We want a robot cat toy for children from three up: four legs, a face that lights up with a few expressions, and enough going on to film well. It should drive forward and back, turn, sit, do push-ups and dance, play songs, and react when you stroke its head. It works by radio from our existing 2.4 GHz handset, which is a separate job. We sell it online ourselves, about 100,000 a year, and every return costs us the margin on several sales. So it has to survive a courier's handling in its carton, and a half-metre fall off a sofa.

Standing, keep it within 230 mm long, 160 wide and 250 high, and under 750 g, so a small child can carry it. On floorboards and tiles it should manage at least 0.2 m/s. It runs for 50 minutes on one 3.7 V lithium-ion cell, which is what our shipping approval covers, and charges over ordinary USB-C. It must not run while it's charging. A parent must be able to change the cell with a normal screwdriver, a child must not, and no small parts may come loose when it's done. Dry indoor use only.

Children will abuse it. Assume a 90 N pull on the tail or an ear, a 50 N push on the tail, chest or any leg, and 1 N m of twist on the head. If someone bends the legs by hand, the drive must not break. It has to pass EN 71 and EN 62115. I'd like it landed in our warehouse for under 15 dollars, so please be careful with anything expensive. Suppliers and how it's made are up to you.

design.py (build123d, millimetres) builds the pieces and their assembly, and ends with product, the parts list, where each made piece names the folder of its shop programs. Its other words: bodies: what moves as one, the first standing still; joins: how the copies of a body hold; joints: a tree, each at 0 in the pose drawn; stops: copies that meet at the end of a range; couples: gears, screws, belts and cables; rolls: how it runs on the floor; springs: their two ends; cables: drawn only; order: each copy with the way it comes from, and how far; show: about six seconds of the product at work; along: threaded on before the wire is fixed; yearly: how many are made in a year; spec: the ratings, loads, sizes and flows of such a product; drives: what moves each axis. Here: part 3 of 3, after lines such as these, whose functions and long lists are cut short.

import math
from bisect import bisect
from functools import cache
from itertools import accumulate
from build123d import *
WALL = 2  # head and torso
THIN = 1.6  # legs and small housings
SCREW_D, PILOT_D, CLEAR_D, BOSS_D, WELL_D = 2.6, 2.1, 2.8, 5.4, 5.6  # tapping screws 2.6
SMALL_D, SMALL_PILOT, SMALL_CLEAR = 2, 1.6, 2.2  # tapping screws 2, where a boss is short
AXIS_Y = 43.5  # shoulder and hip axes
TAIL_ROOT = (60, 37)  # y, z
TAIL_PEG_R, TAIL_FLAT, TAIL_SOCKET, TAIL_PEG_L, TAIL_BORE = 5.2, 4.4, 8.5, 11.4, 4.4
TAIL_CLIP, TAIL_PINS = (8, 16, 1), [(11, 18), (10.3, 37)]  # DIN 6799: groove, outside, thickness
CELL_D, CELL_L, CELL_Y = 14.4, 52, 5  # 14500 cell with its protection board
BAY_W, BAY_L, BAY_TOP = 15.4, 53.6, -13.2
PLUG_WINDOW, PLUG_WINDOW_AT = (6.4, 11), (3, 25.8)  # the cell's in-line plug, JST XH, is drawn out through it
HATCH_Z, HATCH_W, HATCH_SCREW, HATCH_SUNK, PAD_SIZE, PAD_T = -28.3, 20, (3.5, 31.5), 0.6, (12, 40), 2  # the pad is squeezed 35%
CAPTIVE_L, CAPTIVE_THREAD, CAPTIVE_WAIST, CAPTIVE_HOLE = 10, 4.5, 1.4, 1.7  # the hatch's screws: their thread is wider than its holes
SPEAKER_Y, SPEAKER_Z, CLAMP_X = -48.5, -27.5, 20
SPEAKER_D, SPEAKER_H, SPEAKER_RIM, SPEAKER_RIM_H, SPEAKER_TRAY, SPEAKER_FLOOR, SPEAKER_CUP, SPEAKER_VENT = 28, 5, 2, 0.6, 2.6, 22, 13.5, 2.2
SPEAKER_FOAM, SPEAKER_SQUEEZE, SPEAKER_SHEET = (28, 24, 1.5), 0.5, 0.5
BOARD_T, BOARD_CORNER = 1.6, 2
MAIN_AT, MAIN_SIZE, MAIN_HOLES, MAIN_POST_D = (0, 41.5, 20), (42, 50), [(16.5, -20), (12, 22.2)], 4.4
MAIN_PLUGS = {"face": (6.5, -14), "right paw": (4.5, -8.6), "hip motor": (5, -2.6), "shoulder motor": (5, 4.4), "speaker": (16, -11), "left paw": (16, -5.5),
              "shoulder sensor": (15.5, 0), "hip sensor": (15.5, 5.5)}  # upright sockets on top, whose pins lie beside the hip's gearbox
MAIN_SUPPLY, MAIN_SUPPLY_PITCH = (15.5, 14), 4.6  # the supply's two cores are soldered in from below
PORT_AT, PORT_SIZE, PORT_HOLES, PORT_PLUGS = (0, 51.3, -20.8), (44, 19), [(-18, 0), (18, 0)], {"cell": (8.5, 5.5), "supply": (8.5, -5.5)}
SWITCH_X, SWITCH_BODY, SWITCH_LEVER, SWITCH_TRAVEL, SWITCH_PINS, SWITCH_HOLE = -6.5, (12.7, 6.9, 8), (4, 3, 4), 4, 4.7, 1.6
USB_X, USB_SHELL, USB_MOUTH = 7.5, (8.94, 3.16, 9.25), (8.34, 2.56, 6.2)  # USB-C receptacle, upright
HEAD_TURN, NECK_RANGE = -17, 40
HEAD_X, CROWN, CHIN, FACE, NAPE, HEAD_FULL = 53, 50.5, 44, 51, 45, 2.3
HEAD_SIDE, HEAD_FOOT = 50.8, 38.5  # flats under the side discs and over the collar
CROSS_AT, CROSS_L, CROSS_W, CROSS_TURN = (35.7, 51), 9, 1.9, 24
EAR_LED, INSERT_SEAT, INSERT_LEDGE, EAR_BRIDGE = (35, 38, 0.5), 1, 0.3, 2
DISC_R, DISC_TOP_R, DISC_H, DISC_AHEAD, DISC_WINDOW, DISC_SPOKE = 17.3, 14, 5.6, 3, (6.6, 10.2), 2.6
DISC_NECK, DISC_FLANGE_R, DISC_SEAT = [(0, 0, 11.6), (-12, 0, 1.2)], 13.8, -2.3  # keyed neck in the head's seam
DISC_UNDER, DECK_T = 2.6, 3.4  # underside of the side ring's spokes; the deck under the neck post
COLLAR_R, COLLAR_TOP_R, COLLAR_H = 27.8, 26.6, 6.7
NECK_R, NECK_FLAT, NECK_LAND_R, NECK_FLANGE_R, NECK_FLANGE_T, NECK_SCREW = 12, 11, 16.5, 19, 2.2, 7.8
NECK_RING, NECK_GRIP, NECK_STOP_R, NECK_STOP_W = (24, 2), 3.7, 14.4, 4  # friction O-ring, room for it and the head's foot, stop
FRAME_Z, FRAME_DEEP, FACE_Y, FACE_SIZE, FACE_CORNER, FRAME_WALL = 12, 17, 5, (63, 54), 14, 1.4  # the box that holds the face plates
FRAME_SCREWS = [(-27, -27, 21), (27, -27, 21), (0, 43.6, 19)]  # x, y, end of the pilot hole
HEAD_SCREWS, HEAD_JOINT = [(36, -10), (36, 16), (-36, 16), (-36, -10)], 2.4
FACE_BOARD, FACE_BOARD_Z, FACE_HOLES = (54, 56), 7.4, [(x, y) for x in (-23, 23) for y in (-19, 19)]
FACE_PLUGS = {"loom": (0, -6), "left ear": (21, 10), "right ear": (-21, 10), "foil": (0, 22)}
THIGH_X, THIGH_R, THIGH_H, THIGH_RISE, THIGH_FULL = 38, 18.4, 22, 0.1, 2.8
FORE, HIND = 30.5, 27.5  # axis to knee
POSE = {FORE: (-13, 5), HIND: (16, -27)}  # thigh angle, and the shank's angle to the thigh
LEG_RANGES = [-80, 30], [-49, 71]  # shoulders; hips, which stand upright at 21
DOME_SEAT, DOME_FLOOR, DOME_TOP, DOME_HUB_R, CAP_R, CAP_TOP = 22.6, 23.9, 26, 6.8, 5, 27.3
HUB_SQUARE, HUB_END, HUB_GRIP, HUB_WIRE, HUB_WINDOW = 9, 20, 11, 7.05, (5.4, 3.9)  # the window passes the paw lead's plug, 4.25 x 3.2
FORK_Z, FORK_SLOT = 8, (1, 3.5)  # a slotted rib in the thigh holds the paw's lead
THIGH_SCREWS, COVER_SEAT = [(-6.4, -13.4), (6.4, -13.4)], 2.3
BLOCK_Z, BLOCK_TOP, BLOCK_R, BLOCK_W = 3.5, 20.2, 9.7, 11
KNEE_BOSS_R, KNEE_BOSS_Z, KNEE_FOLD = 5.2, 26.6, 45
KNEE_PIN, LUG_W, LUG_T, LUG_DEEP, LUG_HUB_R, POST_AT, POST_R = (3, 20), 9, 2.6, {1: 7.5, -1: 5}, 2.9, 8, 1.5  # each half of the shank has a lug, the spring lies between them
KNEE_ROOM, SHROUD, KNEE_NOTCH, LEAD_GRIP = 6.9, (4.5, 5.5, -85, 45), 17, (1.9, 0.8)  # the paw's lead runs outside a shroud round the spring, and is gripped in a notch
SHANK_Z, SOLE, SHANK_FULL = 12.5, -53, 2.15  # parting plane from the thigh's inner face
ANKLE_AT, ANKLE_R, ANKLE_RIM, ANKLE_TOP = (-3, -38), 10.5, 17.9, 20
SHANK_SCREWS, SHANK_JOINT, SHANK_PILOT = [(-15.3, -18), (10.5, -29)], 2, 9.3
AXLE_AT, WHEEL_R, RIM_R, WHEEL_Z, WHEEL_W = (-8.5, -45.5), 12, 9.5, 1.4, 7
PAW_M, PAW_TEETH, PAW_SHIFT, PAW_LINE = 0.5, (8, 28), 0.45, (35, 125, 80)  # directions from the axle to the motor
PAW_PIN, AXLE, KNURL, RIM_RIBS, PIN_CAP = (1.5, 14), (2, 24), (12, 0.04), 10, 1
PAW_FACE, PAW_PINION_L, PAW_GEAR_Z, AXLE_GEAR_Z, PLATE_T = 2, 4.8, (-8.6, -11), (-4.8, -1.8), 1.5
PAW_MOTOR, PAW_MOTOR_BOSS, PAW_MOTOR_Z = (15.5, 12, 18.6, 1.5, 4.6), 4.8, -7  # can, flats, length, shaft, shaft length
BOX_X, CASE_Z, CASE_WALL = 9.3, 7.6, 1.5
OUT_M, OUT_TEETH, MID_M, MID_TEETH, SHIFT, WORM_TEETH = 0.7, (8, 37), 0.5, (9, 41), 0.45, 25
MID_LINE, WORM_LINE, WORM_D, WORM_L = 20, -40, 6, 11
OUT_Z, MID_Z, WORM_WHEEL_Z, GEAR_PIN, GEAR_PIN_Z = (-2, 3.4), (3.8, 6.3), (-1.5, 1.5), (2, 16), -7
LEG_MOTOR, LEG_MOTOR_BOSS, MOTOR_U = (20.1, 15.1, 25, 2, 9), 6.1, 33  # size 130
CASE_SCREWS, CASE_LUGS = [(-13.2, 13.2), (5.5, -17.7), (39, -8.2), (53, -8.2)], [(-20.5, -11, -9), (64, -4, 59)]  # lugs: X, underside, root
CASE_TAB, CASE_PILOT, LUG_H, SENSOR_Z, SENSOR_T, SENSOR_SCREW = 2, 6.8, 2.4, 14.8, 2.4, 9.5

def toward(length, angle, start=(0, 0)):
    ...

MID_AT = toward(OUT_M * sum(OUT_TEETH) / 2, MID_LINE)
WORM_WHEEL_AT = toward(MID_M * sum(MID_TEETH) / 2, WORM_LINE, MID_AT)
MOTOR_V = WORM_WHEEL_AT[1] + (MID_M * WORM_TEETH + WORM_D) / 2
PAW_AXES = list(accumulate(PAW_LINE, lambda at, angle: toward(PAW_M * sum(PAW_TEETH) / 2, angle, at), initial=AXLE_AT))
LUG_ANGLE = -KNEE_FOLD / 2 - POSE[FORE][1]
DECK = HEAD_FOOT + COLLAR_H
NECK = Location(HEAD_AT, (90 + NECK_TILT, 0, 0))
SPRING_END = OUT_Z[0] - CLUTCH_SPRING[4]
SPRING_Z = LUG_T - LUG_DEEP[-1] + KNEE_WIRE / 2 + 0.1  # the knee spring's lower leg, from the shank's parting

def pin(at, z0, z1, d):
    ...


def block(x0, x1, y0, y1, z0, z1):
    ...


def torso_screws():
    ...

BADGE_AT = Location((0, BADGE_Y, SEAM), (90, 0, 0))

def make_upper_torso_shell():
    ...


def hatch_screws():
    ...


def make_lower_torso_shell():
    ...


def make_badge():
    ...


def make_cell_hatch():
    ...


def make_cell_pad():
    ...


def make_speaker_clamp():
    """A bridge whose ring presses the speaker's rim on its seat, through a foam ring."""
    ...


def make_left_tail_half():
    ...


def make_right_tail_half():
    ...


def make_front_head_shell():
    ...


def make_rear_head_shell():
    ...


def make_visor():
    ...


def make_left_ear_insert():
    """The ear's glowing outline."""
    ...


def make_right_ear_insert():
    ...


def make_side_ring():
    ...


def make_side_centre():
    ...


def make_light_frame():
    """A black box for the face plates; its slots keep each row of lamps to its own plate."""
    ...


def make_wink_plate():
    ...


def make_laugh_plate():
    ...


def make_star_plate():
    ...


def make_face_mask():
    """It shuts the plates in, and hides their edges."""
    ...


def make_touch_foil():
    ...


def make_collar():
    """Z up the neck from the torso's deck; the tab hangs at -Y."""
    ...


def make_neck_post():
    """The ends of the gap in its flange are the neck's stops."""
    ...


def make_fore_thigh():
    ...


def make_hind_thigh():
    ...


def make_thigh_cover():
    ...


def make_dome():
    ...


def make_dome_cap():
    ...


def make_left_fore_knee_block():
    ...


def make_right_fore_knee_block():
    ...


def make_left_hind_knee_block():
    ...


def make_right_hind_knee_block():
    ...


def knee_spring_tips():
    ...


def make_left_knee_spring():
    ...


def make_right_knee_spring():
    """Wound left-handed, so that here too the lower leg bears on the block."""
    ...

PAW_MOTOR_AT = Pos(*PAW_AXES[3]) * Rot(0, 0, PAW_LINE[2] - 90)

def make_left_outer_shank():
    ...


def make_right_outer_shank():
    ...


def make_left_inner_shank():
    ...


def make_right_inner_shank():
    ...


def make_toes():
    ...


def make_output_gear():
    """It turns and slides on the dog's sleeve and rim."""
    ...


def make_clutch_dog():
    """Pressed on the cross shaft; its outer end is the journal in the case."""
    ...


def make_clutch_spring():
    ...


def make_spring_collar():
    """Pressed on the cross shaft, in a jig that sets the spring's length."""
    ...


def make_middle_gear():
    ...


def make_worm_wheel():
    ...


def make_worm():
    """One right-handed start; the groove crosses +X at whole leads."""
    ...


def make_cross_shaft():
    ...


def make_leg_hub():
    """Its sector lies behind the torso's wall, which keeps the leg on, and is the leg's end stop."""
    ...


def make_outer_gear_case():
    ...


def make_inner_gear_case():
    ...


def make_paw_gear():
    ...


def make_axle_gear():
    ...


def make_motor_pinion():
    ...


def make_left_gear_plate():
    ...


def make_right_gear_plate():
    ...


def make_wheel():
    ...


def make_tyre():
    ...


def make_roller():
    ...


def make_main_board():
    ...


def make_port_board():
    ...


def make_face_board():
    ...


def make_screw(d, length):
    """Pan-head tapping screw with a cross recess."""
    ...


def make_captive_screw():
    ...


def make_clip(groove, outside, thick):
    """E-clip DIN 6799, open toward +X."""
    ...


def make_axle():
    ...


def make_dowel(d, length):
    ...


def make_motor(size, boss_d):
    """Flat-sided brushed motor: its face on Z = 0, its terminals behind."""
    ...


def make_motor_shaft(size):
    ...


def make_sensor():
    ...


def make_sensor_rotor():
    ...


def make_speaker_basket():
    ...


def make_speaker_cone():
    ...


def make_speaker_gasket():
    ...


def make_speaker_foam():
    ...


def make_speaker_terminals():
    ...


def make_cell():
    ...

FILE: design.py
def make_switch():
    long, wide, high = SWITCH_BODY
    with BuildPart() as switch:
        add([block(0.2 - long / 2, long / 2 - 0.2, 0.2 - wide / 2, wide / 2 - 0.2, 0, high), block(-long / 2, long / 2, -wide / 2, wide / 2, 0.8, high)])
        with Locations((0, 0, high)):
            Box(SWITCH_LEVER[0] + SWITCH_TRAVEL + 0.2, SWITCH_LEVER[1] + 0.2, 2, mode=Mode.SUBTRACT)
        with Locations(*((k * SWITCH_PINS, 0, -1.2) for k in (-1, 0, 1))):
            Box(1.2, 0.4, 4)
    return switch.part


def make_switch_lever():
    long, wide, high = SWITCH_LEVER
    with BuildPart() as lever:
        add(block(-(long + SWITCH_TRAVEL) / 2, (long - SWITCH_TRAVEL) / 2, -wide / 2, wide / 2, SWITCH_BODY[2] - 0.95, SWITCH_BODY[2] + high))
    return lever.part


def make_usb_socket():
    """USB Type-C receptacle: mouth 8.34 x 2.56, tongue 6.69 x 0.7."""
    with BuildPart() as socket:
        with BuildSketch():
            SlotOverall(*USB_SHELL[:2])
        extrude(amount=USB_SHELL[2])
        with BuildSketch(Plane.XY.offset(USB_SHELL[2])):
            SlotOverall(*USB_MOUTH[:2])
            Rectangle(6.69, 0.7, mode=Mode.SUBTRACT)
        extrude(amount=-USB_MOUTH[2], mode=Mode.SUBTRACT)
    return socket.part


def make_led():
    with BuildPart() as led:
        add(pin((0, 0), 0, 5.16, 3))
        fillet(led.edges().group_by(Axis.Z)[-1], 1.45)
        add([pin((0, 0), 0, 1, 3.8), block(-1.5, -1, -0.25, 0.25, -4, 0), block(1, 1.5, -0.25, 0.25, -4, 0)])
    return led.part


def make_neck_ring():
    with BuildPart() as ring:
        Torus(sum(NECK_RING) / 2, NECK_RING[1] / 2)
    return ring.part


# ---------------------------------------------------------------- places

def leg_frame(side, y, z=0):
    """Z outward on the left (1) or right (-1) side, Y up."""
    return Plane((0, y, z), x_dir=(0, side, 0), z_dir=(side, 0, 0)).location


def thigh_frame(side, length):
    return leg_frame(side, -AXIS_Y if length == FORE else AXIS_Y) * Rot(0, 0, side * POSE[length][0]) * Pos(0, 0, THIGH_X)


def shank_frame(side, length):
    return thigh_frame(side, length) * Pos(0, -length, SHANK_Z) * Rot(0, 0, side * POSE[length][1])


def sided(side, at, z=0, angle=90):
    """A place of the left shank, on either side."""
    return Pos(side * at[0], at[1], z) * Rot(0, 0, 90 - side * (90 - angle))


def mesh(angle, line, count, other):
    """Where a tooth of the next gear stands, along line from a gear that has a tooth at angle."""
    return line + 180 - (angle - line) * count / other + 180 / other


FORE_AXLE, HIND_AXLE = ((shank_frame(1, length) * Pos(*AXLE_AT)).position for length in (FORE, HIND))
PITCH = Rot(-math.degrees(math.atan2((HIND_AXLE - FORE_AXLE).Z, (HIND_AXLE - FORE_AXLE).Y)), 0, 0)
TORSO = Pos(0, 0, WHEEL_R - (PITCH * Pos(FORE_AXLE)).position.Z) * PITCH  # all four wheels on the floor
OVER = Rot(180, 0, 0)
SIDES = (1, -1)
LEGS = [(side, length) for length in (FORE, HIND) for side in SIDES]
THIGHS = [TORSO * thigh_frame(*leg) for leg in LEGS]
KNEES = [thigh * Pos(0, -length) for thigh, (_, length) in zip(THIGHS, LEGS)]
SHANKS = [TORSO * shank_frame(*leg) for leg in LEGS]
PAWS = [(side, shank) for (side, _), shank in zip(LEGS, SHANKS)]
KNEE_SPRINGS = [shank * Pos(0, 0, SPRING_Z) * Rot(0, 0, side * (LUG_ANGLE - POSE[FORE][1]) / 2) for side, shank in PAWS]
HEAD = TORSO * NECK * Rot(0, HEAD_TURN, 0)
COLLAR = TORSO * NECK * Pos(0, -DECK) * Rot(-90, 0, 0)
DISCS = [HEAD * Plane((side * HEAD_SIDE, 0, DISC_AHEAD), x_dir=(0, 0, 1), z_dir=(side, 0, 0)).location for side in SIDES]
TAILS = [TORSO * leg_frame(side, *TAIL_ROOT) for side in SIDES]
PORT = TORSO * Pos(*PORT_AT) * OVER * Pos(0, 0, -BOARD_T)
MAIN = TORSO * Pos(*MAIN_AT)
FACE_PLACE = HEAD * Pos(0, FACE_Y, FACE_BOARD_Z - BOARD_T)

CELL = TORSO * Pos(0, CELL_Y, BAY_TOP - CELL_D / 2) * Rot(-90, 0, 0)
SPEAKER = TORSO * Pos(0, SPEAKER_Y, SPEAKER_Z)
EAR_LEDS = [HEAD * Pos(side * EAR_LED[0], *EAR_LED[1:]) * Rot(-90, 0, 0) for side in SIDES]
TAIL_CLIP_AT = TORSO * Pos(0, TAIL_ROOT[0], TAIL_ROOT[1] - TAIL_SOCKET - TAIL_CLIP[2]) * Rot(0, 0, 90)

BOXES = [TORSO * leg_frame(side, -side * AXIS_Y) * Pos(0, 0, BOX_X) for side in SIDES]
SPINS = [POSE[FORE][0], -POSE[HIND][0]]
MID_SPINS = [mesh(spin, MID_LINE, *OUT_TEETH[::-1]) for spin in SPINS]
WHEEL_SPINS = [mesh(spin, WORM_LINE, *MID_TEETH[::-1]) for spin in MID_SPINS]
WORM_START = 2.5  # from the motor's face: the worm stays clear of the bulkhead through the shaft's end play
WORM_SPINS = [-360 * (MOTOR_U - WORM_START - WORM_WHEEL_AT[0]) / (math.pi * MID_M) - (spin - 90) * WORM_TEETH for spin in WHEEL_SPINS]
OUTPUTS = [box * Rot(0, 0, spin) for box, spin in zip(BOXES, SPINS)]
LEG_MOTORS = [box * Plane((MOTOR_U, MOTOR_V, 0), x_dir=(0, -1, 0), z_dir=(-1, 0, 0)).location for box in BOXES]
PAW_SPINS = list(accumulate(PAW_LINE, lambda spin, line: mesh(spin, line, *PAW_TEETH[::-1]), initial=0))
PAW_MOTORS = [shank * sided(side, PAW_AXES[3], PAW_MOTOR_Z, PAW_LINE[2] - 90) * OVER for side, shank in PAWS[:2]]

if __name__ == "__main__":
    screw_6, screw_8, screw_10 = make_screw(SMALL_D, 6), make_screw(SCREW_D, 8), make_screw(SCREW_D, 10)
    left_outer, left_inner, right_outer, right_inner = make_left_outer_shank(), make_left_inner_shank(), make_right_outer_shank(), make_right_inner_shank()
    fore_thigh, hind_thigh, cover, dome, cap, hub, toes = make_fore_thigh(), make_hind_thigh(), make_thigh_cover(), make_dome(), make_dome_cap(), make_leg_hub(), make_toes()
    left_spring, right_spring, paw_gear, worm = make_left_knee_spring(), make_right_knee_spring(), make_paw_gear(), make_worm()
    outer_case, inner_case, side_ring, side_centre = make_outer_gear_case(), make_inner_gear_case(), make_side_ring(), make_side_centre()
    assembly = Compound(children=[
        TORSO * make_lower_torso_shell(),  # Lower torso shell-1
        TORSO * make_upper_torso_shell(),  # Upper torso shell-1
        *[TORSO * Pos(*at, face - THIN) * OVER * screw_8 for at, face, _ in torso_screws()],  # Torso screw
        TORSO * BADGE_AT * make_badge(),  # Badge-1
        TAILS[0] * make_left_tail_half(),  # Left tail half-1
        TAILS[1] * make_right_tail_half(),  # Right tail half-1
        TAIL_CLIP_AT * make_clip(*TAIL_CLIP),  # Tail clip-1
        CELL * make_cell(),  # Cell-1
        TORSO * Pos(0, CELL_Y, HATCH_Z - HATCH_SUNK) * make_cell_pad(),  # Cell pad-1
        TORSO * Pos(0, 0, HATCH_Z) * make_cell_hatch(),  # Cell hatch-1
        *[TORSO * Pos(*at, HATCH_Z - THIN + HATCH_SUNK) * OVER * make_captive_screw() for at in hatch_screws()],  # Hatch screw
        SPEAKER * OVER * make_speaker_basket(),  # Speaker basket-1
        SPEAKER * OVER * make_speaker_cone(),  # Speaker cone-1
        SPEAKER * OVER * make_speaker_gasket(),  # Speaker gasket-1
        SPEAKER * OVER * make_speaker_terminals(),  # Speaker terminals-1
        SPEAKER * Pos(0, 0, SPEAKER_RIM_H + SPEAKER_SHEET) * make_speaker_foam(),  # Speaker foam-1
        SPEAKER * Pos(0, 0, SPEAKER_H) * make_speaker_clamp(),  # Speaker clamp-1
        *[SPEAKER * Pos(side * CLAMP_X, 0, SPEAKER_H + THIN) * screw_8 for side in SIDES],  # Speaker screw
        MAIN * make_main_board(),  # Main board-1
        *[MAIN * Pos(*at, BOARD_T) * screw_6 for at in MAIN_HOLES],  # Main board screw
        PORT * make_port_board(),  # Port board-1
        *[PORT * Pos(*at) * OVER * screw_6 for at in PORT_HOLES],  # Port board screw
        PORT * Pos(SWITCH_X, 0, BOARD_T) * make_switch(),  # Power switch-1
        PORT * Pos(SWITCH_X, 0, BOARD_T) * make_switch_lever(),  # Switch lever-1
        PORT * Pos(USB_X, 0, BOARD_T) * make_usb_socket(),  # USB socket-1
        COLLAR * make_collar(),  # Collar-1
        COLLAR * make_neck_post(),  # Neck post-1
        COLLAR * Pos(0, 0, COLLAR_H + (WALL + NECK_GRIP) / 2) * make_neck_ring(),  # Neck ring-1
        *[COLLAR * Pos(side * NECK_SCREW, 0, -DECK_T) * OVER * screw_10 for side in SIDES],  # Neck screw
        HEAD * make_front_head_shell(),  # Front head shell-1
        HEAD * make_rear_head_shell(),  # Rear head shell-1
        *[HEAD * Pos(*at, HEAD_JOINT - THIN) * OVER * screw_8 for at in HEAD_SCREWS],  # Head screw
        HEAD * make_visor(),  # Visor-1
        HEAD * make_left_ear_insert(),  # Left ear insert-1
        HEAD * make_right_ear_insert(),  # Right ear insert-1
        *[place * make_led() for place in EAR_LEDS],  # Ear LED
        *[place * side_ring for place in DISCS],  # Side ring
        *[place * side_centre for place in DISCS],  # Side centre
        *[place * Pos(0, 0, DISC_SEAT) * OVER * screw_6 for place in DISCS],  # Side screw
        HEAD * make_light_frame(),  # Light frame-1
        *[HEAD * Pos(x, y, FRAME_Z - THIN) * OVER * screw_8 for x, y, _ in FRAME_SCREWS],  # Frame screw
        HEAD * make_wink_plate(),  # Wink plate-1
        HEAD * make_laugh_plate(),  # Laugh plate-1
        HEAD * make_star_plate(),  # Star plate-1
        HEAD * Pos(0, 0, FRAME_Z + FRAME_DEEP) * make_face_mask(),  # Face mask-1
        FACE_PLACE * make_face_board(),  # Face board-1
        *[FACE_PLACE * Pos(*at) * OVER * screw_6 for at in FACE_HOLES],  # Face board screw
        HEAD * make_touch_foil(),  # Touch foil-1
        *[box * inner_case for box in BOXES],  # Inner gear case
        *[box * outer_case for box in BOXES],  # Outer gear case
        *[box * Pos(*at, CASE_TAB) * screw_8 for box in BOXES for at in CASE_SCREWS],  # Case screw
        *[box * Pos(u, v + LUG_H) * Rot(-90, 0, 0) * screw_8 for box in BOXES for u, v, _ in CASE_LUGS],  # Lug screw
        *[box * Pos(*at, GEAR_PIN_Z) * make_dowel(*GEAR_PIN) for box in BOXES for at in (MID_AT, WORM_WHEEL_AT)],  # Gear pin
        *[place * make_motor(LEG_MOTOR, LEG_MOTOR_BOSS) for place in LEG_MOTORS],  # Leg motor
        *[place * make_motor_shaft(LEG_MOTOR) for place in LEG_MOTORS],  # Leg motor shaft
        *[place * Pos(0, 0, WORM_START) * Rot(0, 0, spin) * worm for place, spin in zip(LEG_MOTORS, WORM_SPINS)],  # Worm
        *[box * Pos(*WORM_WHEEL_AT) * Rot(0, 0, spin) * make_worm_wheel() for box, spin in zip(BOXES, WHEEL_SPINS)],  # Worm wheel
        *[box * Pos(*MID_AT) * Rot(0, 0, spin) * make_middle_gear() for box, spin in zip(BOXES, MID_SPINS)],  # Middle gear
        *[place * make_output_gear() for place in OUTPUTS],  # Output gear
        *[place * make_clutch_dog() for place in OUTPUTS],  # Clutch dog
        *[place * Pos(0, 0, SPRING_END) * make_clutch_spring() for place in OUTPUTS],  # Clutch spring
        *[place * make_spring_collar() for place in OUTPUTS],  # Spring collar
        *[place * Pos(0, 0, -BOX_X) * make_cross_shaft() for place in OUTPUTS],  # Cross shaft
        *[box * Pos(0, 0, SENSOR_Z) * make_sensor() for box in BOXES],  # Angle sensor
        *[place * Pos(0, 0, SENSOR_Z) * make_sensor_rotor() for place in OUTPUTS],  # Sensor rotor
        *[box * Pos(0, side * SENSOR_SCREW, SENSOR_Z + SENSOR_T) * screw_8 for box in BOXES for side in SIDES],  # Sensor screw
        *[place * hub for place in THIGHS],  # Leg hub
        *[place * fore_thigh for place in THIGHS[:2]],  # Fore thigh
        *[place * hind_thigh for place in THIGHS[2:]],  # Hind thigh
        *[place * cover for place in THIGHS],  # Thigh cover
        *[place * Pos(*at, COVER_SEAT) * OVER * screw_10 for place in THIGHS for at in THIGH_SCREWS],  # Cover screw
        *[place * dome for place in THIGHS],  # Dome
        *[place * Pos(0, 0, DOME_FLOOR) * screw_10 for place in THIGHS],  # Dome screw
        *[place * Pos(0, 0, DOME_FLOOR) * cap for place in THIGHS],  # Dome cap
        KNEES[0] * make_left_fore_knee_block(),  # Left fore knee block-1
        KNEES[1] * make_right_fore_knee_block(),  # Right fore knee block-1
        KNEES[2] * make_left_hind_knee_block(),  # Left hind knee block-1
        KNEES[3] * make_right_hind_knee_block(),  # Right hind knee block-1
        *[place * Pos(0, 0, BLOCK_Z + 1) * make_dowel(*KNEE_PIN) for place in KNEES],  # Knee pin
        *[place * left_spring for place in KNEE_SPRINGS[::2]],  # Left knee spring
        *[place * right_spring for place in KNEE_SPRINGS[1::2]],  # Right knee spring
        *[place * left_outer for place in SHANKS[::2]],  # Left outer shank
        *[place * left_inner for place in SHANKS[::2]],  # Left inner shank
        *[place * right_outer for place in SHANKS[1::2]],  # Right outer shank
        *[place * right_inner for place in SHANKS[1::2]],  # Right inner shank
        *[shank * sided(side, at, SHANK_JOINT - THIN) * OVER * screw_8 for side, shank in PAWS for at in SHANK_SCREWS],  # Shank screw
        *[shank * Rot(0, 90 - 90 * side, 0) * toes for side, shank in PAWS],  # Toes
        *[shank * sided(side, AXLE_AT) * make_axle() for side, shank in PAWS],  # Axle
        *[shank * sided(side, AXLE_AT, WHEEL_Z) * make_wheel() for side, shank in PAWS[:2]],  # Wheel
        *[shank * sided(side, AXLE_AT, WHEEL_Z) * make_tyre() for side, shank in PAWS[:2]],  # Tyre
        *[shank * sided(side, AXLE_AT, WHEEL_Z) * make_roller() for side, shank in PAWS[2:]],  # Roller
        *[shank * sided(side, AXLE_AT, 0, PAW_SPINS[0]) * make_axle_gear() for side, shank in PAWS[:2]],  # Axle gear
        *[shank * sided(side, PAW_AXES[k], PAW_GEAR_Z[k - 1], PAW_SPINS[k]) * paw_gear for side, shank in PAWS[:2] for k in (1, 2)],  # Paw gear
        *[shank * sided(side, PAW_AXES[k], -PAW_PIN[1]) * make_dowel(*PAW_PIN) for side, shank in PAWS[:2] for k in (1, 2)],  # Paw gear pin
        SHANKS[0] * make_left_gear_plate(),  # Left gear plate-1
        SHANKS[1] * make_right_gear_plate(),  # Right gear plate-1
        *[place * make_motor(PAW_MOTOR, PAW_MOTOR_BOSS) for place in PAW_MOTORS],  # Paw motor
        *[place * make_motor_shaft(PAW_MOTOR) for place in PAW_MOTORS],  # Paw motor shaft
        *[shank * sided(side, PAW_AXES[3], PAW_MOTOR_Z - PAW_MOTOR[4], PAW_SPINS[3]) * make_motor_pinion() for side, shank in PAWS[:2]],  # Motor pinion
    ])


# ---------------------------------------------------------------- the product

def spot(frame, x=0, y=0, z=0):
    return [round(v, 4) for v in (frame * Pos(x, y, z)).position]


def way(frame, x=0, y=0, z=1):
    return [round(v, 6) for v in ((frame * Pos(x, y, z)).position - frame.position).normalized()]


def copies(names, *numbers):
    return [f"{name}-{n}" for name in names.split(", ") for n in numbers or (1,)]


def share(n, each):
    """The numbers of the nth set of each copies."""
    return range((n - 1) * each + 1, n * each + 1)


def made(material, finish, names):
    return {name: {"folder": name.lower().replace(" ", "_"), "material": material, "finish": finish} for name in names.split(", ")}


def bought(kind, names, **words):
    return {name: {"bought": kind, **words} for name in names.split(", ")}


def put(what, frame, towards=(0, 0, 1), travel=50):
    return {"put": ["@" + what] if isinstance(what, str) else what, "from": way(frame, *towards), "travel": travel}


def group(name, first, *steps):
    return {"group": name, "steps": [{"put": first}, *steps]}


def hinge(name, on, frame, at=(0, 0), axis=(1, 0, 0), **words):
    return {"name": name, "type": "hinge", "on": on, "moves": name, "at": spot(frame, *at), "axis": list(axis), **words}


BACK = (0, 0, -1)
PAIRS, HANDS = ("shoulders", "hips"), ("left", "right")
LEG_NAMES = [f"{hand} {end} knee" for end in ("fore", "hind") for hand in HANDS]
THIGH_COPIES = copies("Fore thigh, Hind thigh", 1, 2)
BLOCK_COPIES = [f"{name.capitalize()} block-1" for name in LEG_NAMES]
OUTER_COPIES, INNER_COPIES = ([f"{hand} {half} shank-{n}" for n in (1, 2) for hand in ("Left", "Right")] for half in ("outer", "inner"))
SPRING_COPIES = [f"{hand} knee spring-{n}" for n in (1, 2) for hand in ("Left", "Right")]
PAW_RATIO = -PAW_TEETH[1] / PAW_TEETH[0]

bodies, joints, couples, joins, stops, springs, drives, order = {"torso": []}, [], [], [], [], [], [], []

for n, (pair, side, box, motor) in enumerate(zip(PAIRS, SIDES, BOXES, LEG_MOTORS), 1):
    legs = share(n, 2)
    bodies[pair] = (copies("Cross shaft, Output gear, Clutch dog, Clutch spring, Spring collar, Sensor rotor", n) + copies("Cover screw", *share(n, 4))
                    + copies("Leg hub, Thigh cover, Dome, Dome screw, Dome cap, Knee pin", *legs) + [part[k - 1] for part in (THIGH_COPIES, BLOCK_COPIES, SPRING_COPIES) for k in legs])
    bodies |= {f"{pair} middle gear": copies("Middle gear", n), f"{pair} worm wheel": copies("Worm wheel", n), f"{pair} rotor": copies("Leg motor shaft, Worm", n)}
    joints += [hinge(pair, "torso", box, range=LEG_RANGES[n - 1]), hinge(f"{pair} middle gear", "torso", box, MID_AT), hinge(f"{pair} worm wheel", "torso", box, WORM_WHEEL_AT),
               hinge(f"{pair} rotor", "torso", motor, axis=way(motor))]
    couples += [{"follows": f"{pair} middle gear", "drive": pair, "ratio": -OUT_TEETH[1] / OUT_TEETH[0], "between": copies("Middle gear, Output gear", n)},
                {"follows": f"{pair} worm wheel", "drive": f"{pair} middle gear", "ratio": -MID_TEETH[1] / MID_TEETH[0], "between": copies("Worm wheel, Middle gear", n)},
                {"follows": f"{pair} rotor", "drive": f"{pair} worm wheel", "ratio": -side * WORM_TEETH, "between": copies("Worm, Worm wheel", n)}]
    # 3.1 mN m/A x 0.9 A over the idle current x 527 x 0.36 efficiency is 0.53 N m, just over what the clutch passes
    drives.append({"joint": pair, "by": copies("Leg motor, Leg motor shaft", n), "rated": 0.3, "peak": 0.5, "speed": 120})
    joins += [[*copies("Worm, Leg motor shaft", n), "press"], *([f"Gear pin-{k}", f"Inner gear case-{n}", "press"] for k in legs),
              *([hub, f"Cross shaft-{n}", "press"] for hub in copies("Leg hub", *legs) + copies("Clutch dog, Spring collar", n))]
    springs.append({"copy": f"Clutch spring-{n}", "from": [pair, spot(box, z=SPRING_END)], "to": [pair, spot(box, z=OUT_Z[0])]})
    order += [group(f"{pair} motor", copies("Leg motor, Leg motor shaft", n), put(copies("Worm", n), motor)),
              group(f"{pair} clutch", copies("Cross shaft", n), *(put(copies(name, n), box, BACK, 80) for name in ("Clutch dog", "Output gear", "Clutch spring", "Spring collar"))),
              group(f"{pair} gearbox", copies("Inner gear case", n), put(copies("Gear pin", *legs), box), put(f"{pair} clutch", box, travel=80), put(copies("Worm wheel", n), box),
                    put(f"{pair} motor", box), put(copies("Middle gear", n), box), put(copies("Outer gear case", n), box), put(copies("Case screw", *share(n, 4)), box),
                    put(copies("Angle sensor, Sensor rotor", n), box), put(copies("Sensor screw", *legs), box))]

for n, (knee, (side, shank), spring, spring_copy) in enumerate(zip(LEG_NAMES, PAWS, KNEE_SPRINGS, SPRING_COPIES), 1):
    hand, pair, fore = HANDS[side < 0], PAIRS[n > 2], n <= 2
    outer, inner, knee_block_copy, wheel = OUTER_COPIES[n - 1], INNER_COPIES[n - 1], BLOCK_COPIES[n - 1], f"{hand} {'wheel' if fore else 'roller'}"
    axle_at, tips = (side * AXLE_AT[0], AXLE_AT[1]), [spot(spring, side * tip.X, tip.Y, tip.Z) for tip in knee_spring_tips()]
    bodies[knee] = [outer, inner, f"Toes-{n}", *copies("Shank screw", *share(n, 2))]
    # A knee folds under a knock or a hand, and then raises the body a little
    joints += [hinge(knee, pair, shank, range=[0, KNEE_FOLD], lifted=True), hinge(wheel, knee, shank, axle_at)]
    stops += [{"joint": knee, "at": at, "between": [inner, knee_block_copy]} for at in (0, KNEE_FOLD)]
    springs.append({"copy": spring_copy, "from": [pair, tips[0]], "to": [knee, tips[1]]})
    joins += [[f"Toes-{n}", outer, "glue"], [f"Knee pin-{n}", knee_block_copy, "press"], [f"Leg hub-{n}", THIGH_COPIES[n - 1], "press"], [*copies("Dome cap, Dome", n), "glue"]]
    if fore:
        gears, motor, plate = share(n, 2), PAW_MOTORS[n - 1], copies(f"{hand.capitalize()} gear plate")
        train = [wheel, f"{hand} first paw gear", f"{hand} second paw gear", f"{hand} paw rotor"]
        meshing = [f"Axle gear-{n}", *copies("Paw gear", *gears), f"Motor pinion-{n}"]
        bodies[knee] += copies("Paw motor", n) + plate + copies("Paw gear pin", *gears)
        bodies |= dict(zip(train, (copies("Axle, Axle gear, Wheel, Tyre", n), meshing[1:2], meshing[2:3], copies("Paw motor shaft, Motor pinion", n))))
        joints += [hinge(train[k], knee, shank, (side * PAW_AXES[k][0], PAW_AXES[k][1])) for k in (1, 2, 3)]
        couples += [{"follows": train[k], "drive": train[k - 1], "ratio": PAW_RATIO, "between": [meshing[k], meshing[k - 1]]} for k in (1, 2, 3)]
        # 2.7 mN m/A x 42.9 x 0.8 efficiency: the rated torque takes 0.22 A, and the peak the driver's limit of 0.39 A
        drives.append({"joint": wheel, "by": copies("Paw motor, Paw motor shaft", n), "rated": 0.015, "peak": 0.03, "speed": 1200})
        joins += [[*copies(names, n), "press"] for names in ("Axle gear, Axle", "Wheel, Axle", "Tyre, Wheel", "Motor pinion, Paw motor shaft")]
        joins += [[f"Paw gear pin-{k}", inner, "press"] for k in gears]
        order += [group(f"{hand} paw motor", copies("Paw motor, Paw motor shaft", n), put(copies("Motor pinion", n), motor)),
                  group(f"{wheel} axle", copies("Axle", n), put(copies("Axle gear", n), shank, BACK)), group(f"{hand} tyred wheel", copies("Wheel", n), put(copies("Tyre", n), shank))]
        inside = [put(copies("Paw gear pin", *gears), shank), put(meshing[2:3], shank), put(meshing[1:2], shank), put(f"{hand} paw motor", shank), put(f"{wheel} axle", shank),
                  put(plate, shank), put(f"{hand} tyred wheel", shank)]
    else:
        bodies[wheel] = [f"Axle-{n}", f"Roller-{n - 2}"]
        joins.append([*bodies[wheel][::-1], "press"])
        order.append(group(f"{wheel} axle", copies("Axle", n), put(copies("Roller", n - 2), shank)))
        inside = [put(f"{wheel} axle", shank)]
    order += [group(f"shank {n}", [inner], *inside, put([spring_copy], shank), put([outer], shank), put(copies("Shank screw", *share(n, 2)), shank, BACK), put(copies("Toes", n), shank, (-side, 0, 0))),
              group(f"leg {n}", [knee_block_copy], put(copies("Knee pin", n), shank), put(f"shank {n}", shank), put([THIGH_COPIES[n - 1]], shank),
                    *(put(what, shank, BACK) for what in (copies("Thigh cover", n), copies("Cover screw", *share(n, 2)), copies("Leg hub", n))),
                    put(copies("Dome", n), shank), put(copies("Dome screw", n), shank))]

bodies["neck"] = (copies("Front head shell, Rear head shell, Visor, Left ear insert, Right ear insert, Light frame, Wink plate, Laugh plate, Star plate, Face mask, Face board, Touch foil")
                  + copies("Ear LED, Side ring, Side centre, Side screw", 1, 2) + copies("Frame screw", 1, 2, 3) + copies("Head screw, Face board screw", 1, 2, 3, 4))
bodies["switch"] = copies("Switch lever")
neck_range = [-NECK_RANGE - HEAD_TURN, NECK_RANGE - HEAD_TURN]
joints += [hinge("neck", "torso", COLLAR, axis=way(COLLAR), range=neck_range, holds_by=copies("Neck ring, Rear head shell")),
           {"name": "switch", "type": "slide", "on": "torso", "moves": "switch", "at": spot(PORT, SWITCH_X), "axis": [1, 0, 0], "range": [0, SWITCH_TRAVEL],
            "holds_by": copies("Power switch, Switch lever")}]
stops += [{"joint": "neck", "at": at, "between": copies("Rear head shell, Neck post")} for at in neck_range]
stops += [{"joint": "switch", "at": at, "between": copies("Switch lever, Power switch")} for at in (0, SWITCH_TRAVEL)]
joins += [[*copies(names), "glue"] for names in ("Visor, Front head shell", "Left ear insert, Front head shell", "Right ear insert, Front head shell", "Face mask, Light frame",
                                                 "Touch foil, Front head shell", "Left tail half, Right tail half", "Cell pad, Cell hatch", "Speaker foam, Speaker basket")]
joins += [*([led, "Front head shell-1", "glue"] for led in copies("Ear LED", 1, 2)), *([*copies(f"{name}, Port board"), "solder"] for name in ("Power switch", "USB socket")),
          [*copies("Tail clip, Left tail half"), "snap"]]

order += [
    group("face unit", copies("Light frame"), *(put(copies(name), HEAD) for name in ("Wink plate", "Laugh plate", "Star plate", "Face mask")), put(copies("Face board"), HEAD, BACK),
          put(copies("Face board screw", 1, 2, 3, 4), HEAD, BACK)),
    *(group(f"{hand} disc", copies("Side centre", n), put(copies("Side ring", n), disc), put(copies("Side screw", n), disc, BACK)) for n, (hand, disc) in enumerate(zip(HANDS, DISCS), 1)),
    group("neck", copies("Neck post"), put(copies("Neck ring"), COLLAR, BACK)),
    # Lamps, foil and face board all sit in the front shell, and are plugged together before the rear shell goes on
    group("head", copies("Front head shell"), put(copies("Visor"), HEAD, BACK, 70), put(copies("Left ear insert, Right ear insert"), HEAD), put(copies("Ear LED", 1, 2), HEAD, BACK),
          put(copies("Touch foil"), HEAD, (0, -1, -1), 25), put("face unit", HEAD, BACK), put(copies("Frame screw", 1, 2, 3), HEAD, BACK),
          *(put(what, HEAD, BACK) for what in ("left disc", "right disc", "neck", copies("Rear head shell"))),
          put(copies("Head screw", 1, 2, 3, 4), HEAD, BACK, 60), put(copies("Collar"), COLLAR, BACK)),
    group("tail", copies("Right tail half"), put(copies("Left tail half"), TAILS[0])),
    group("back", copies("Upper torso shell"), put("head", COLLAR), put(copies("Neck screw", 1, 2), COLLAR, BACK), put("tail", TORSO), put(copies("Tail clip"), TORSO, (0, -1, 0), 16)),
    group("port", copies("Port board"), put(copies("Power switch, Switch lever"), PORT), put(copies("USB socket"), PORT)),
    group("hatch", copies("Cell hatch"), put(copies("Cell pad"), TORSO)),
    {"put": copies("Lower torso shell")},
    *(put(what, TORSO, travel=70) for what in (copies("Speaker basket, Speaker cone, Speaker gasket, Speaker terminals"), copies("Speaker foam"), copies("Speaker clamp"), copies("Speaker screw", 1, 2),
                                               "port", copies("Port board screw", 1, 2), "shoulders gearbox", "hips gearbox", copies("Lug screw", 1, 2, 3, 4), copies("Badge"),
                                               copies("Main board"), copies("Main board screw", 1, 2))),
    # Each leg is pressed on with its lead already through its hub; all leads are then plugged in from above, in the open torso
    *(put(what, place) for n, place in enumerate(THIGHS, 1) for what in (f"leg {n}", copies("Dome cap", n))),
    put("back", TORSO, travel=70),
    put(copies("Torso screw", *share(1, 6)), TORSO, BACK, 60),
    *(put(what, TORSO, BACK) for what in (copies("Cell"), "hatch", copies("Hatch screw", 1, 2))),
]

# Electrics
#   Cell, 3.7 V, 500 mAh, 10 C (5 A), with its own protection and thermistor: two AWG 22 cores, a thin third and an in-line plug to the port board
#   USB-C, 5 V: the port board's TP4056 charges the cell with 250 mA through the slide switch's off contact, so the toy can't run while it charges
#   Switched rail, 3.7 V, 0.6 A mean: a 3 A resettable fuse and the 3 A slide switch lie in the cell's plus; the switch cuts all drives; two AWG 22 cores to the main board
#     Its peak is 3 A, with all four motors at their limits (2 x 1 + 2 x 0.39), the logic rail and the speaker; it then sags to 3.2 V
#     A 5.1 V Zener diode clamps it when the toy is pushed along and its paw motors generate
#   Logic rail, 3.3 V, 120 mA: an AP2112K on the main board, for radio controller, sound memory, sensors and lamps; on a spent cell the peak takes it to 2.9 V, and they need 2.7
#   Hip motor and right paw motor: first AT8833, 1.5 A a channel; shunts limit a leg motor to 1 A and a paw motor to 0.39 A; two AWG 28 cores each
#   Shoulder motor and left paw motor: second AT8833; the paws' cores pass through hub, thigh and knee
#   The controller reads all four shunts, and stops a leg motor that stays over 0.7 A, or a paw motor that stays at its limit (0.7 W), for half a second
#   Angle sensors: three cores each to the controller's analogue inputs; the worms hold the legs, so there are no brakes
#   Speaker, 8 ohm: PAM8302, two cores
#   Face board, 3.3 V, 100 mA: six cores through the neck (supply, one for each face, touch); from it two cores to each ear's LED and one to the touch foil, whose chip has its own 2.5 V
#   The neck's loom is the only lead between the torso's shells; it has 100 mm free, so the upper shell can stand beside the lower while it is plugged in
# The port board's lead to the cell's plug lies in a loop, so that the plug can be drawn out through the bay
CORE_D, SUPPLY_D, LEAD_COLOURS = 0.9, 1.6, ("red plastic", "black plastic")
CELL_PLUG = (12.5, 27.5, -7), (12.5, 41, -7)  # its ends
CELL_LOOP = (14, 47.5, -7.5), (19.5, 53.5, -6), (24, 55, 1), (22, 52, 8.5), (15, 50, 9.5), (10, 49, 3), (9, 48, -5)  # behind the hips' shaft


def cable(d, finish, *stretches):
    """Each stretch is a body, a frame and points in it; the cable runs smoothly through them all."""
    points = [(body, (frame * Pos(*at)).position) for body, frame, *places in stretches for at in places]
    steps = [(b[1] - a[1]).normalized() for a, b in zip(points, points[1:])]
    ways = [(before + after).normalized() for before, after in zip(steps[:1] + steps, steps + steps[-1:])]
    return {"d": d, "finish": finish, "through": [[body, [round(v, 2) for v in at], [round(v, 3) for v in along]] for (body, at), along in zip(points, ways)]}


def twin(route, d=CORE_D):
    """A red and a black core side by side; route gives the stretches of core 1 and core -1."""
    return [cable(d, finish, *route(core)) for core, finish in zip(SIDES, LEAD_COLOURS)]


def from_main(plug, aside=0, clear=4.5):
    x, y = MAIN_PLUGS[plug]
    return "torso", MAIN, (x + aside, y, BOARD_T), (x + aside, y, BOARD_T + clear)


def in_torso(shift, *points):
    """A stretch through these points, moved aside for one core of a pair."""
    return "torso", TORSO, *(tuple(Vector(point) + shift) for point in points)


def from_face(plug, aside=0, clear=6):
    x, y = FACE_PLUGS[plug]
    return "neck", FACE_PLACE, (x + aside, y, 0), (x + aside, y, -clear)


def backward(stretch):
    return stretch[:2] + stretch[:1:-1]


def down_the_leg(n, core):
    """From the torso through the hub's window and the thigh's fork, round the knee's shroud and through the shank's grip to a terminal of the paw's motor."""
    side, aside, fork_y = SIDES[n], core * CORE_D / 2, THIGH_SCREWS[0][1]
    terminal = (PAW_MOTOR_AT * Pos(core * PAW_MOTOR[0] * 0.33, 0, PAW_MOTOR_Z + PAW_MOTOR[2] + 1)).position
    round_knee = lambda angle, z: (*toward((SHROUD[1] + KNEE_ROOM) / 2, angle), z + aside)
    grip = lambda r: tuple((Rot(0, 0, LUG_ANGLE + KNEE_NOTCH) * Pos(aside, -r, LEAD_GRIP[1] / 2)).position)
    round_brace = [(-2.6 + core * 1.9, -15.2, 1.3), (-2.9 + core * 3.2, -16.4 - core * 0.7, 6), (-3.1 + core * 3.4, -17.3 - core * 0.7, 11.9)]
    in_shank = [round_knee(-25, 1.8), round_knee(-55, 1.4), round_knee(-85, 1.1), grip(BLOCK_R - 0.9), grip(BLOCK_R + 3), *round_brace, tuple(terminal)]
    in_fork = [(0, fork_y + step, FORK_Z + FORK_SLOT[1] - CORE_D - 0.1 + aside) for step in (1, -1)]
    in_thigh = [(aside, -HUB_WIRE, -7.5), (aside, -HUB_WIRE, 1), (aside, -8.4, 7), *in_fork, (3.5, 8.5 - FORE, 13.6 + aside), tuple(Vector(round_knee(20, 1.8)) + (0, -FORE, SHANK_Z))]
    return [("shoulders", THIGHS[n], *((side * x, y, z) for x, y, z in in_thigh)), (LEG_NAMES[n], SHANKS[n], *((side * x, y, z) for x, y, z in in_shank))]


def up_the_neck(aside):
    under_deck = in_torso((aside, 0, 0), (6, 21, 26.4), (3.5, 8, 21.8), (1, -18, 21), (-3.5, -33, 14), (-3.2, -45, 11.5))
    return [from_main("face", aside + 1), under_deck, ("torso", COLLAR, (aside + 0.8, 0, -4.5), (aside + 1, 0, 10)),
            ("neck", HEAD, (aside / 2, -25, -5), (-aside, -12, -6)), backward(from_face("loom", -aside - 1, 5))]


def to_leg_motor(n, core):
    return "torso", LEG_MOTORS[n], *((-core * LEG_MOTOR[0] * 0.33, y, -LEG_MOTOR[2] - behind) for y, behind in ((3, 5), (0.4, 1.8)))


cables = [
    cable(3, "red plastic", ("torso", TORSO, (PLUG_WINDOW_AT[0], 29.3, BAY_TOP - 1), (PLUG_WINDOW_AT[0] + 0.5, 27.5, -10), (8, 25.3, -7), CELL_PLUG[0])),
    cable(6, "white plastic", ("torso", TORSO, *CELL_PLUG)),
    cable(3, "red plastic", ("torso", TORSO, CELL_PLUG[1], *CELL_LOOP), ("torso", PORT, (*PORT_PLUGS["cell"], -7), (*PORT_PLUGS["cell"], 0))),
    *twin(lambda core: [("torso", PORT, *((PORT_PLUGS["supply"][0] - core * 1.25, PORT_PLUGS["supply"][1], z) for z in (0, -9))),
                        ("torso", MAIN, *((MAIN_SUPPLY[0] + core * MAIN_SUPPLY_PITCH / 2, MAIN_SUPPLY[1], z) for z in (-9, 0)))], SUPPLY_D),
    *twin(lambda core: [from_main("shoulder motor", core, 7.5), in_torso((0, core / 2, 0), (13, 44.3, 29.6), (22.6, 44.3, 23.4), (22, 42, 14)),
                        in_torso((0, 0, 2.5 * core), (10, 29, 9)), to_leg_motor(0, core)]),
    *twin(lambda core: [from_main("hip motor", core, 7.5), in_torso((core / 2, 0, 0), (-1, 34, 30.3), (-6, 21, 26), (-7.5, 7, 21), (-7.5, -12, 20.6)),
                        in_torso((0, 0, 2.5 * core), (-6.5, -20.5, 15)), to_leg_motor(1, core)]),
    *twin(lambda core: [from_main("left paw", core * 0.6), in_torso((0, core / 2, 0), (22.5, 36.5, 25), (22, 36, 17)),
                        in_torso((0, 0, core / 2), (20.8, 27, 13), (22, 16, 9), (22, 0, 3), (23, -20, 0), (27, -30, -10), (26.5, -38, -17), (29.7, -44, -13.5)), *down_the_leg(0, core)]),

    *twin(lambda core: [from_main("right paw", core * 0.6), in_torso((core / 2, 0, 0), (-3, 30, 27), (-11, 18, 24.3), (-13, 7, 20.3), (-14, -14, 20.3), (-22, -24, 8), (-26, -31, -10), (-24.5, -38, -17), (-25, -45, -14)),
                        *down_the_leg(1, core)]),
    *twin(lambda core: [from_main("speaker", core * 0.6), in_torso((0, core / 2, 0), (20.3, 27, 25), (22.6, 25, 20)),
                        in_torso((0, 0, core / 2), (22.5, 19, 3), (21, 0, -8), (19, -18, -18), (6, -26, -19), (-0.6, -32, -19)),
                        ("torso", SPEAKER, (core * 0.6 - 0.4, 11, 7.2), (core * SPEAKER_CUP / 10, (SPEAKER_FLOOR + SPEAKER_CUP) / 4, SPEAKER_TRAY + 1.3))]),
    cable(1.6, "white plastic", from_main("shoulder sensor"), ("torso", TORSO, (22.5, 40.5, 25.5), (22, 39, 15), (20, 31, 9.5), (21, 20, 6), (23.5, 0, 7), (24, -18, 4)),
          ("torso", BOXES[0], (14, 0, SENSOR_Z + 1.2), (7.9, 0, SENSOR_Z + 1.2))),
    cable(1.6, "white plastic", from_main("hip sensor"), ("torso", TORSO, (11, 50, 28.5), (0, 50, 29), (-14, 41, 27.5), (-22.5, 38, 23), (-22.5, 36.5, 8)),
          ("torso", BOXES[1], (7.6, 0.6, SENSOR_Z + 0.6))),
    *twin(lambda core: up_the_neck(-2 - core / 2)),
    cable(1.8, "white plastic", *up_the_neck(0)),  # the four signal cores
    *(lead for side, hand, led in zip(SIDES, HANDS, EAR_LEDS) for lead in twin(
        lambda core: [from_face(f"{hand} ear", core * 0.6), ("neck", HEAD, (side * 27 + core / 2, 22, -4), (side * 33.5 + core, 29, -1.5)), ("neck", led, (core * 1.25, 0, -3.5))])),
    cable(CORE_D, "white plastic", from_face("foil"), ("neck", HEAD, (0, 36, -4), (0, 45, -1), (0, CROWN - WALL - 0.7, 3))),
]

product = {
    "name": "Robot cat toy",
    "yearly": 100000,
    "pieces": {
        **made("ABS", "#f4f0ee plastic", "Lower torso shell, Upper torso shell, Cell hatch, Front head shell, Rear head shell, Fore thigh, Hind thigh, Thigh cover, "
                                         "Left outer shank, Left inner shank, Right outer shank, Right inner shank, Side centre"),
        **made("ABS", "#6e6e70 plastic", "Left fore knee block, Right fore knee block, Left hind knee block, Right hind knee block, Toes"),
        **made("ABS", "#38383a plastic", "Badge"),
        **made("ABS", "#f0407c plastic", "Left tail half, Right tail half"),
        **made("ABS", "#c8307c paint", "Collar"),
        **made("ABS", "#e070a4 plastic", "Dome, Side ring"),  # these and the next are a clear, tinted grade
        **made("ABS", "#eea6c4 plastic", "Dome cap"),
        **made("ABS", "black plastic", "Light frame, Face mask, Speaker clamp, Neck post, Inner gear case, Outer gear case"),
        **made("PC", "#0a0a0c plastic", "Visor"),  # smoked: it passes a fifth of the light
        **made("PC", "#f040dc plastic", "Left ear insert, Right ear insert"),  # a light-diffusing grade
        **made("acetal (POM)", "#f2f0e4 plastic", "Worm wheel, Middle gear, Output gear, Clutch dog, Spring collar, Leg hub, Axle gear, Paw gear, Motor pinion, Left gear plate, Right gear plate"),
        **made("acetal (POM)", "black plastic", "Wheel, Roller"),
        **made("TPE", "black rubber", "Tyre"),
        **made("acrylic", "clear", "Wink plate, Laugh plate, Star plate"),
        **made("foam", "black foam", "Cell pad"),
        **made("free-cutting steel 11SMnPb30", "steel", "Cross shaft"),
        **made("spring steel", "steel", "Clutch spring, Left knee spring, Right knee spring"),
        **made("FR4", "green plastic", "Main board, Port board, Face board"),
        **bought("TAPPING 2x6", "Main board screw, Port board screw, Side screw, Face board screw"),
        **bought(f"captive pan-head tapping screw {SMALL_D} x {CAPTIVE_L}, waist {CAPTIVE_WAIST}", "Hatch screw", finish="zinc steel", material="steel", grams=0.2,
                 threads=[{"male": True, "d": SMALL_D, "pitch": -0.9, "from": [0, 0, CAPTIVE_THREAD - CAPTIVE_L], "to": [0, 0, -CAPTIVE_L]}]),
        **bought("TAPPING 2.6x8", "Torso screw, Speaker screw, Head screw, Frame screw, Case screw, Lug screw, Sensor screw, Shank screw"),
        **bought("TAPPING 2.6x10", "Cover screw, Dome screw, Neck screw"),
        **{name: {"bought": "ISO2338 {}x{}".format(*size)} for name, size in (("Gear pin", GEAR_PIN), ("Knee pin", KNEE_PIN), ("Paw gear pin", PAW_PIN))},  # each is shut in between two blind bores
        **bought("knurled toy axle {} x {}".format(*AXLE), "Axle", finish="steel", material="steel", grams=0.6),
        **bought(f"DIN6799 {TAIL_CLIP[0]}", "Tail clip"),
        **bought("ORING {}x{}".format(*NECK_RING), "Neck ring"),
        **bought("LED 3", "Ear LED", finish="#ff30e0 plastic"),
        **bought("small brushed DC motor 130, 3.7 V, 10500 rpm, 1.28 A at stall, knurled shaft", "Leg motor", finish="zinc steel", material="steel", grams=16.6),
        **bought("small brushed DC motor 130, 3.7 V, 10500 rpm, 1.28 A at stall, knurled shaft", "Leg motor shaft", finish="steel", material="steel", grams=0.3),
        **bought("small brushed DC motor 030, 3.7 V, 12000 rpm, 0.8 A at stall, knurled shaft", "Paw motor", finish="zinc steel", material="steel", grams=10.8),
        **bought("small brushed DC motor 030, 3.7 V, 12000 rpm, 0.8 A at stall, knurled shaft", "Paw motor shaft", finish="steel", material="steel", grams=0.1),
        **bought("brass worm, module 0.5, one start, 7 x 11, bore 2", "Worm", finish="brass", material="brass", grams=2.3),
        **bought("hollow-shaft rotary position sensor, potentiometer 10 kohm", "Angle sensor", finish="black plastic", material="plastic", grams=0.7),
        **bought("hollow-shaft rotary position sensor, potentiometer 10 kohm", "Sensor rotor", finish="white plastic", material="plastic", grams=0.1),
        **bought("small loudspeaker 28 x 5, 8 ohm, 0.5 W", "Speaker basket", finish="zinc steel", material="zinc steel", grams=5.2),
        **bought("small loudspeaker 28 x 5, 8 ohm, 0.5 W", "Speaker cone", finish="black", material="paper or polyester film", grams=0.16, flexible=True),
        **bought("small loudspeaker 28 x 5, 8 ohm, 0.5 W", "Speaker gasket", finish="grey", material="grey board", grams=0.08),
        **bought("small loudspeaker 28 x 5, 8 ohm, 0.5 W", "Speaker terminals", finish="green", material="epoxy board with solder pads", grams=0.03),
        **bought("self-adhesive foam ring {} x {} x {}".format(*SPEAKER_FOAM), "Speaker foam", finish="black foam", material="foam", grams=0.03),
        **bought("lithium-ion cell 14500, 3.7 V 500 mAh, 10 C, with protection circuit, thermistor and lead", "Cell", finish="blue plastic", material="steel", grams=20),
        **bought("slide switch SPDT, 3 A, 12.7 x 6.9, 4 mm travel, lever 4", "Power switch", finish="zinc steel", material="zinc steel", grams=1.54),
        **bought("slide switch SPDT, 3 A, 12.7 x 6.9, 4 mm travel, lever 4", "Switch lever", finish="black plastic", material="pom", grams=0.3),
        **bought("USB-C receptacle GT-USB-7051, upright, 16 pins, 9.25 high, 5 V 3 A", "USB socket", finish="stainless steel", material="stainless steel", grams=0.8),
        **bought("self-adhesive copper foil 36 x 8.5", "Touch foil", finish="copper", material="copper", grams=0.3, flexible=True),
    },
    "bodies": bodies,
    "joins": joins,
    "joints": joints,
    "stops": stops,
    "couples": couples,
    "springs": springs,
    "drives": drives,
    "rolls": {"along": [0, -1, 0], "wheels": [["left wheel", "Tyre-1"], ["right wheel", "Tyre-2"], ["left roller", "Roller-1"], ["right roller", "Roller-2"]]},
    "cables": cables,
    "order": order,
    "show": [{"light": True, "seconds": 0.3}, {"move": {"roll": 200, "neck": -HEAD_TURN}, "seconds": 1.3},
             {"move": {"shoulders": -60, "hips": 65}, "seconds": 0.9}, {"move": {"shoulders": 0, "hips": 21}, "seconds": 0.8},
             {"move": {"hips": -35}, "seconds": 0.8}, {"move": {"hips": 0, "shoulders": -12}, "seconds": 0.7},
             {"move": {"shoulders": 0}, "seconds": 0.3}, {"move": {"roll": 0, "neck": 0}, "seconds": 1.2}],
    "spec": {"grams": 600, "volts": 3.7, "run_hours": 0.83,
             "loads": [{"on": "Left tail half-1", "newtons": 90, "way": [0, 0, 1]}, {"on": "Left tail half-1", "newtons": 50, "way": [0, 1, 0]},  # a child's pull, push and twist
                       {"on": "Front head shell-1", "newtons": 90, "way": [0, 0, 1], "at": spot(HEAD, *CROSS_AT, 5)}, {"on": "Badge-1", "newtons": 50, "way": [0, 1, 0]},
                       {"on": "Left outer shank-1", "newtons": 50, "way": [-1, 0, 0], "at": spot(SHANKS[0], *ANKLE_AT, ANKLE_TOP)},
                       {"joint": "left fore knee", "newtons": 50}, {"joint": "neck", "newton_metres": 1}]},
}
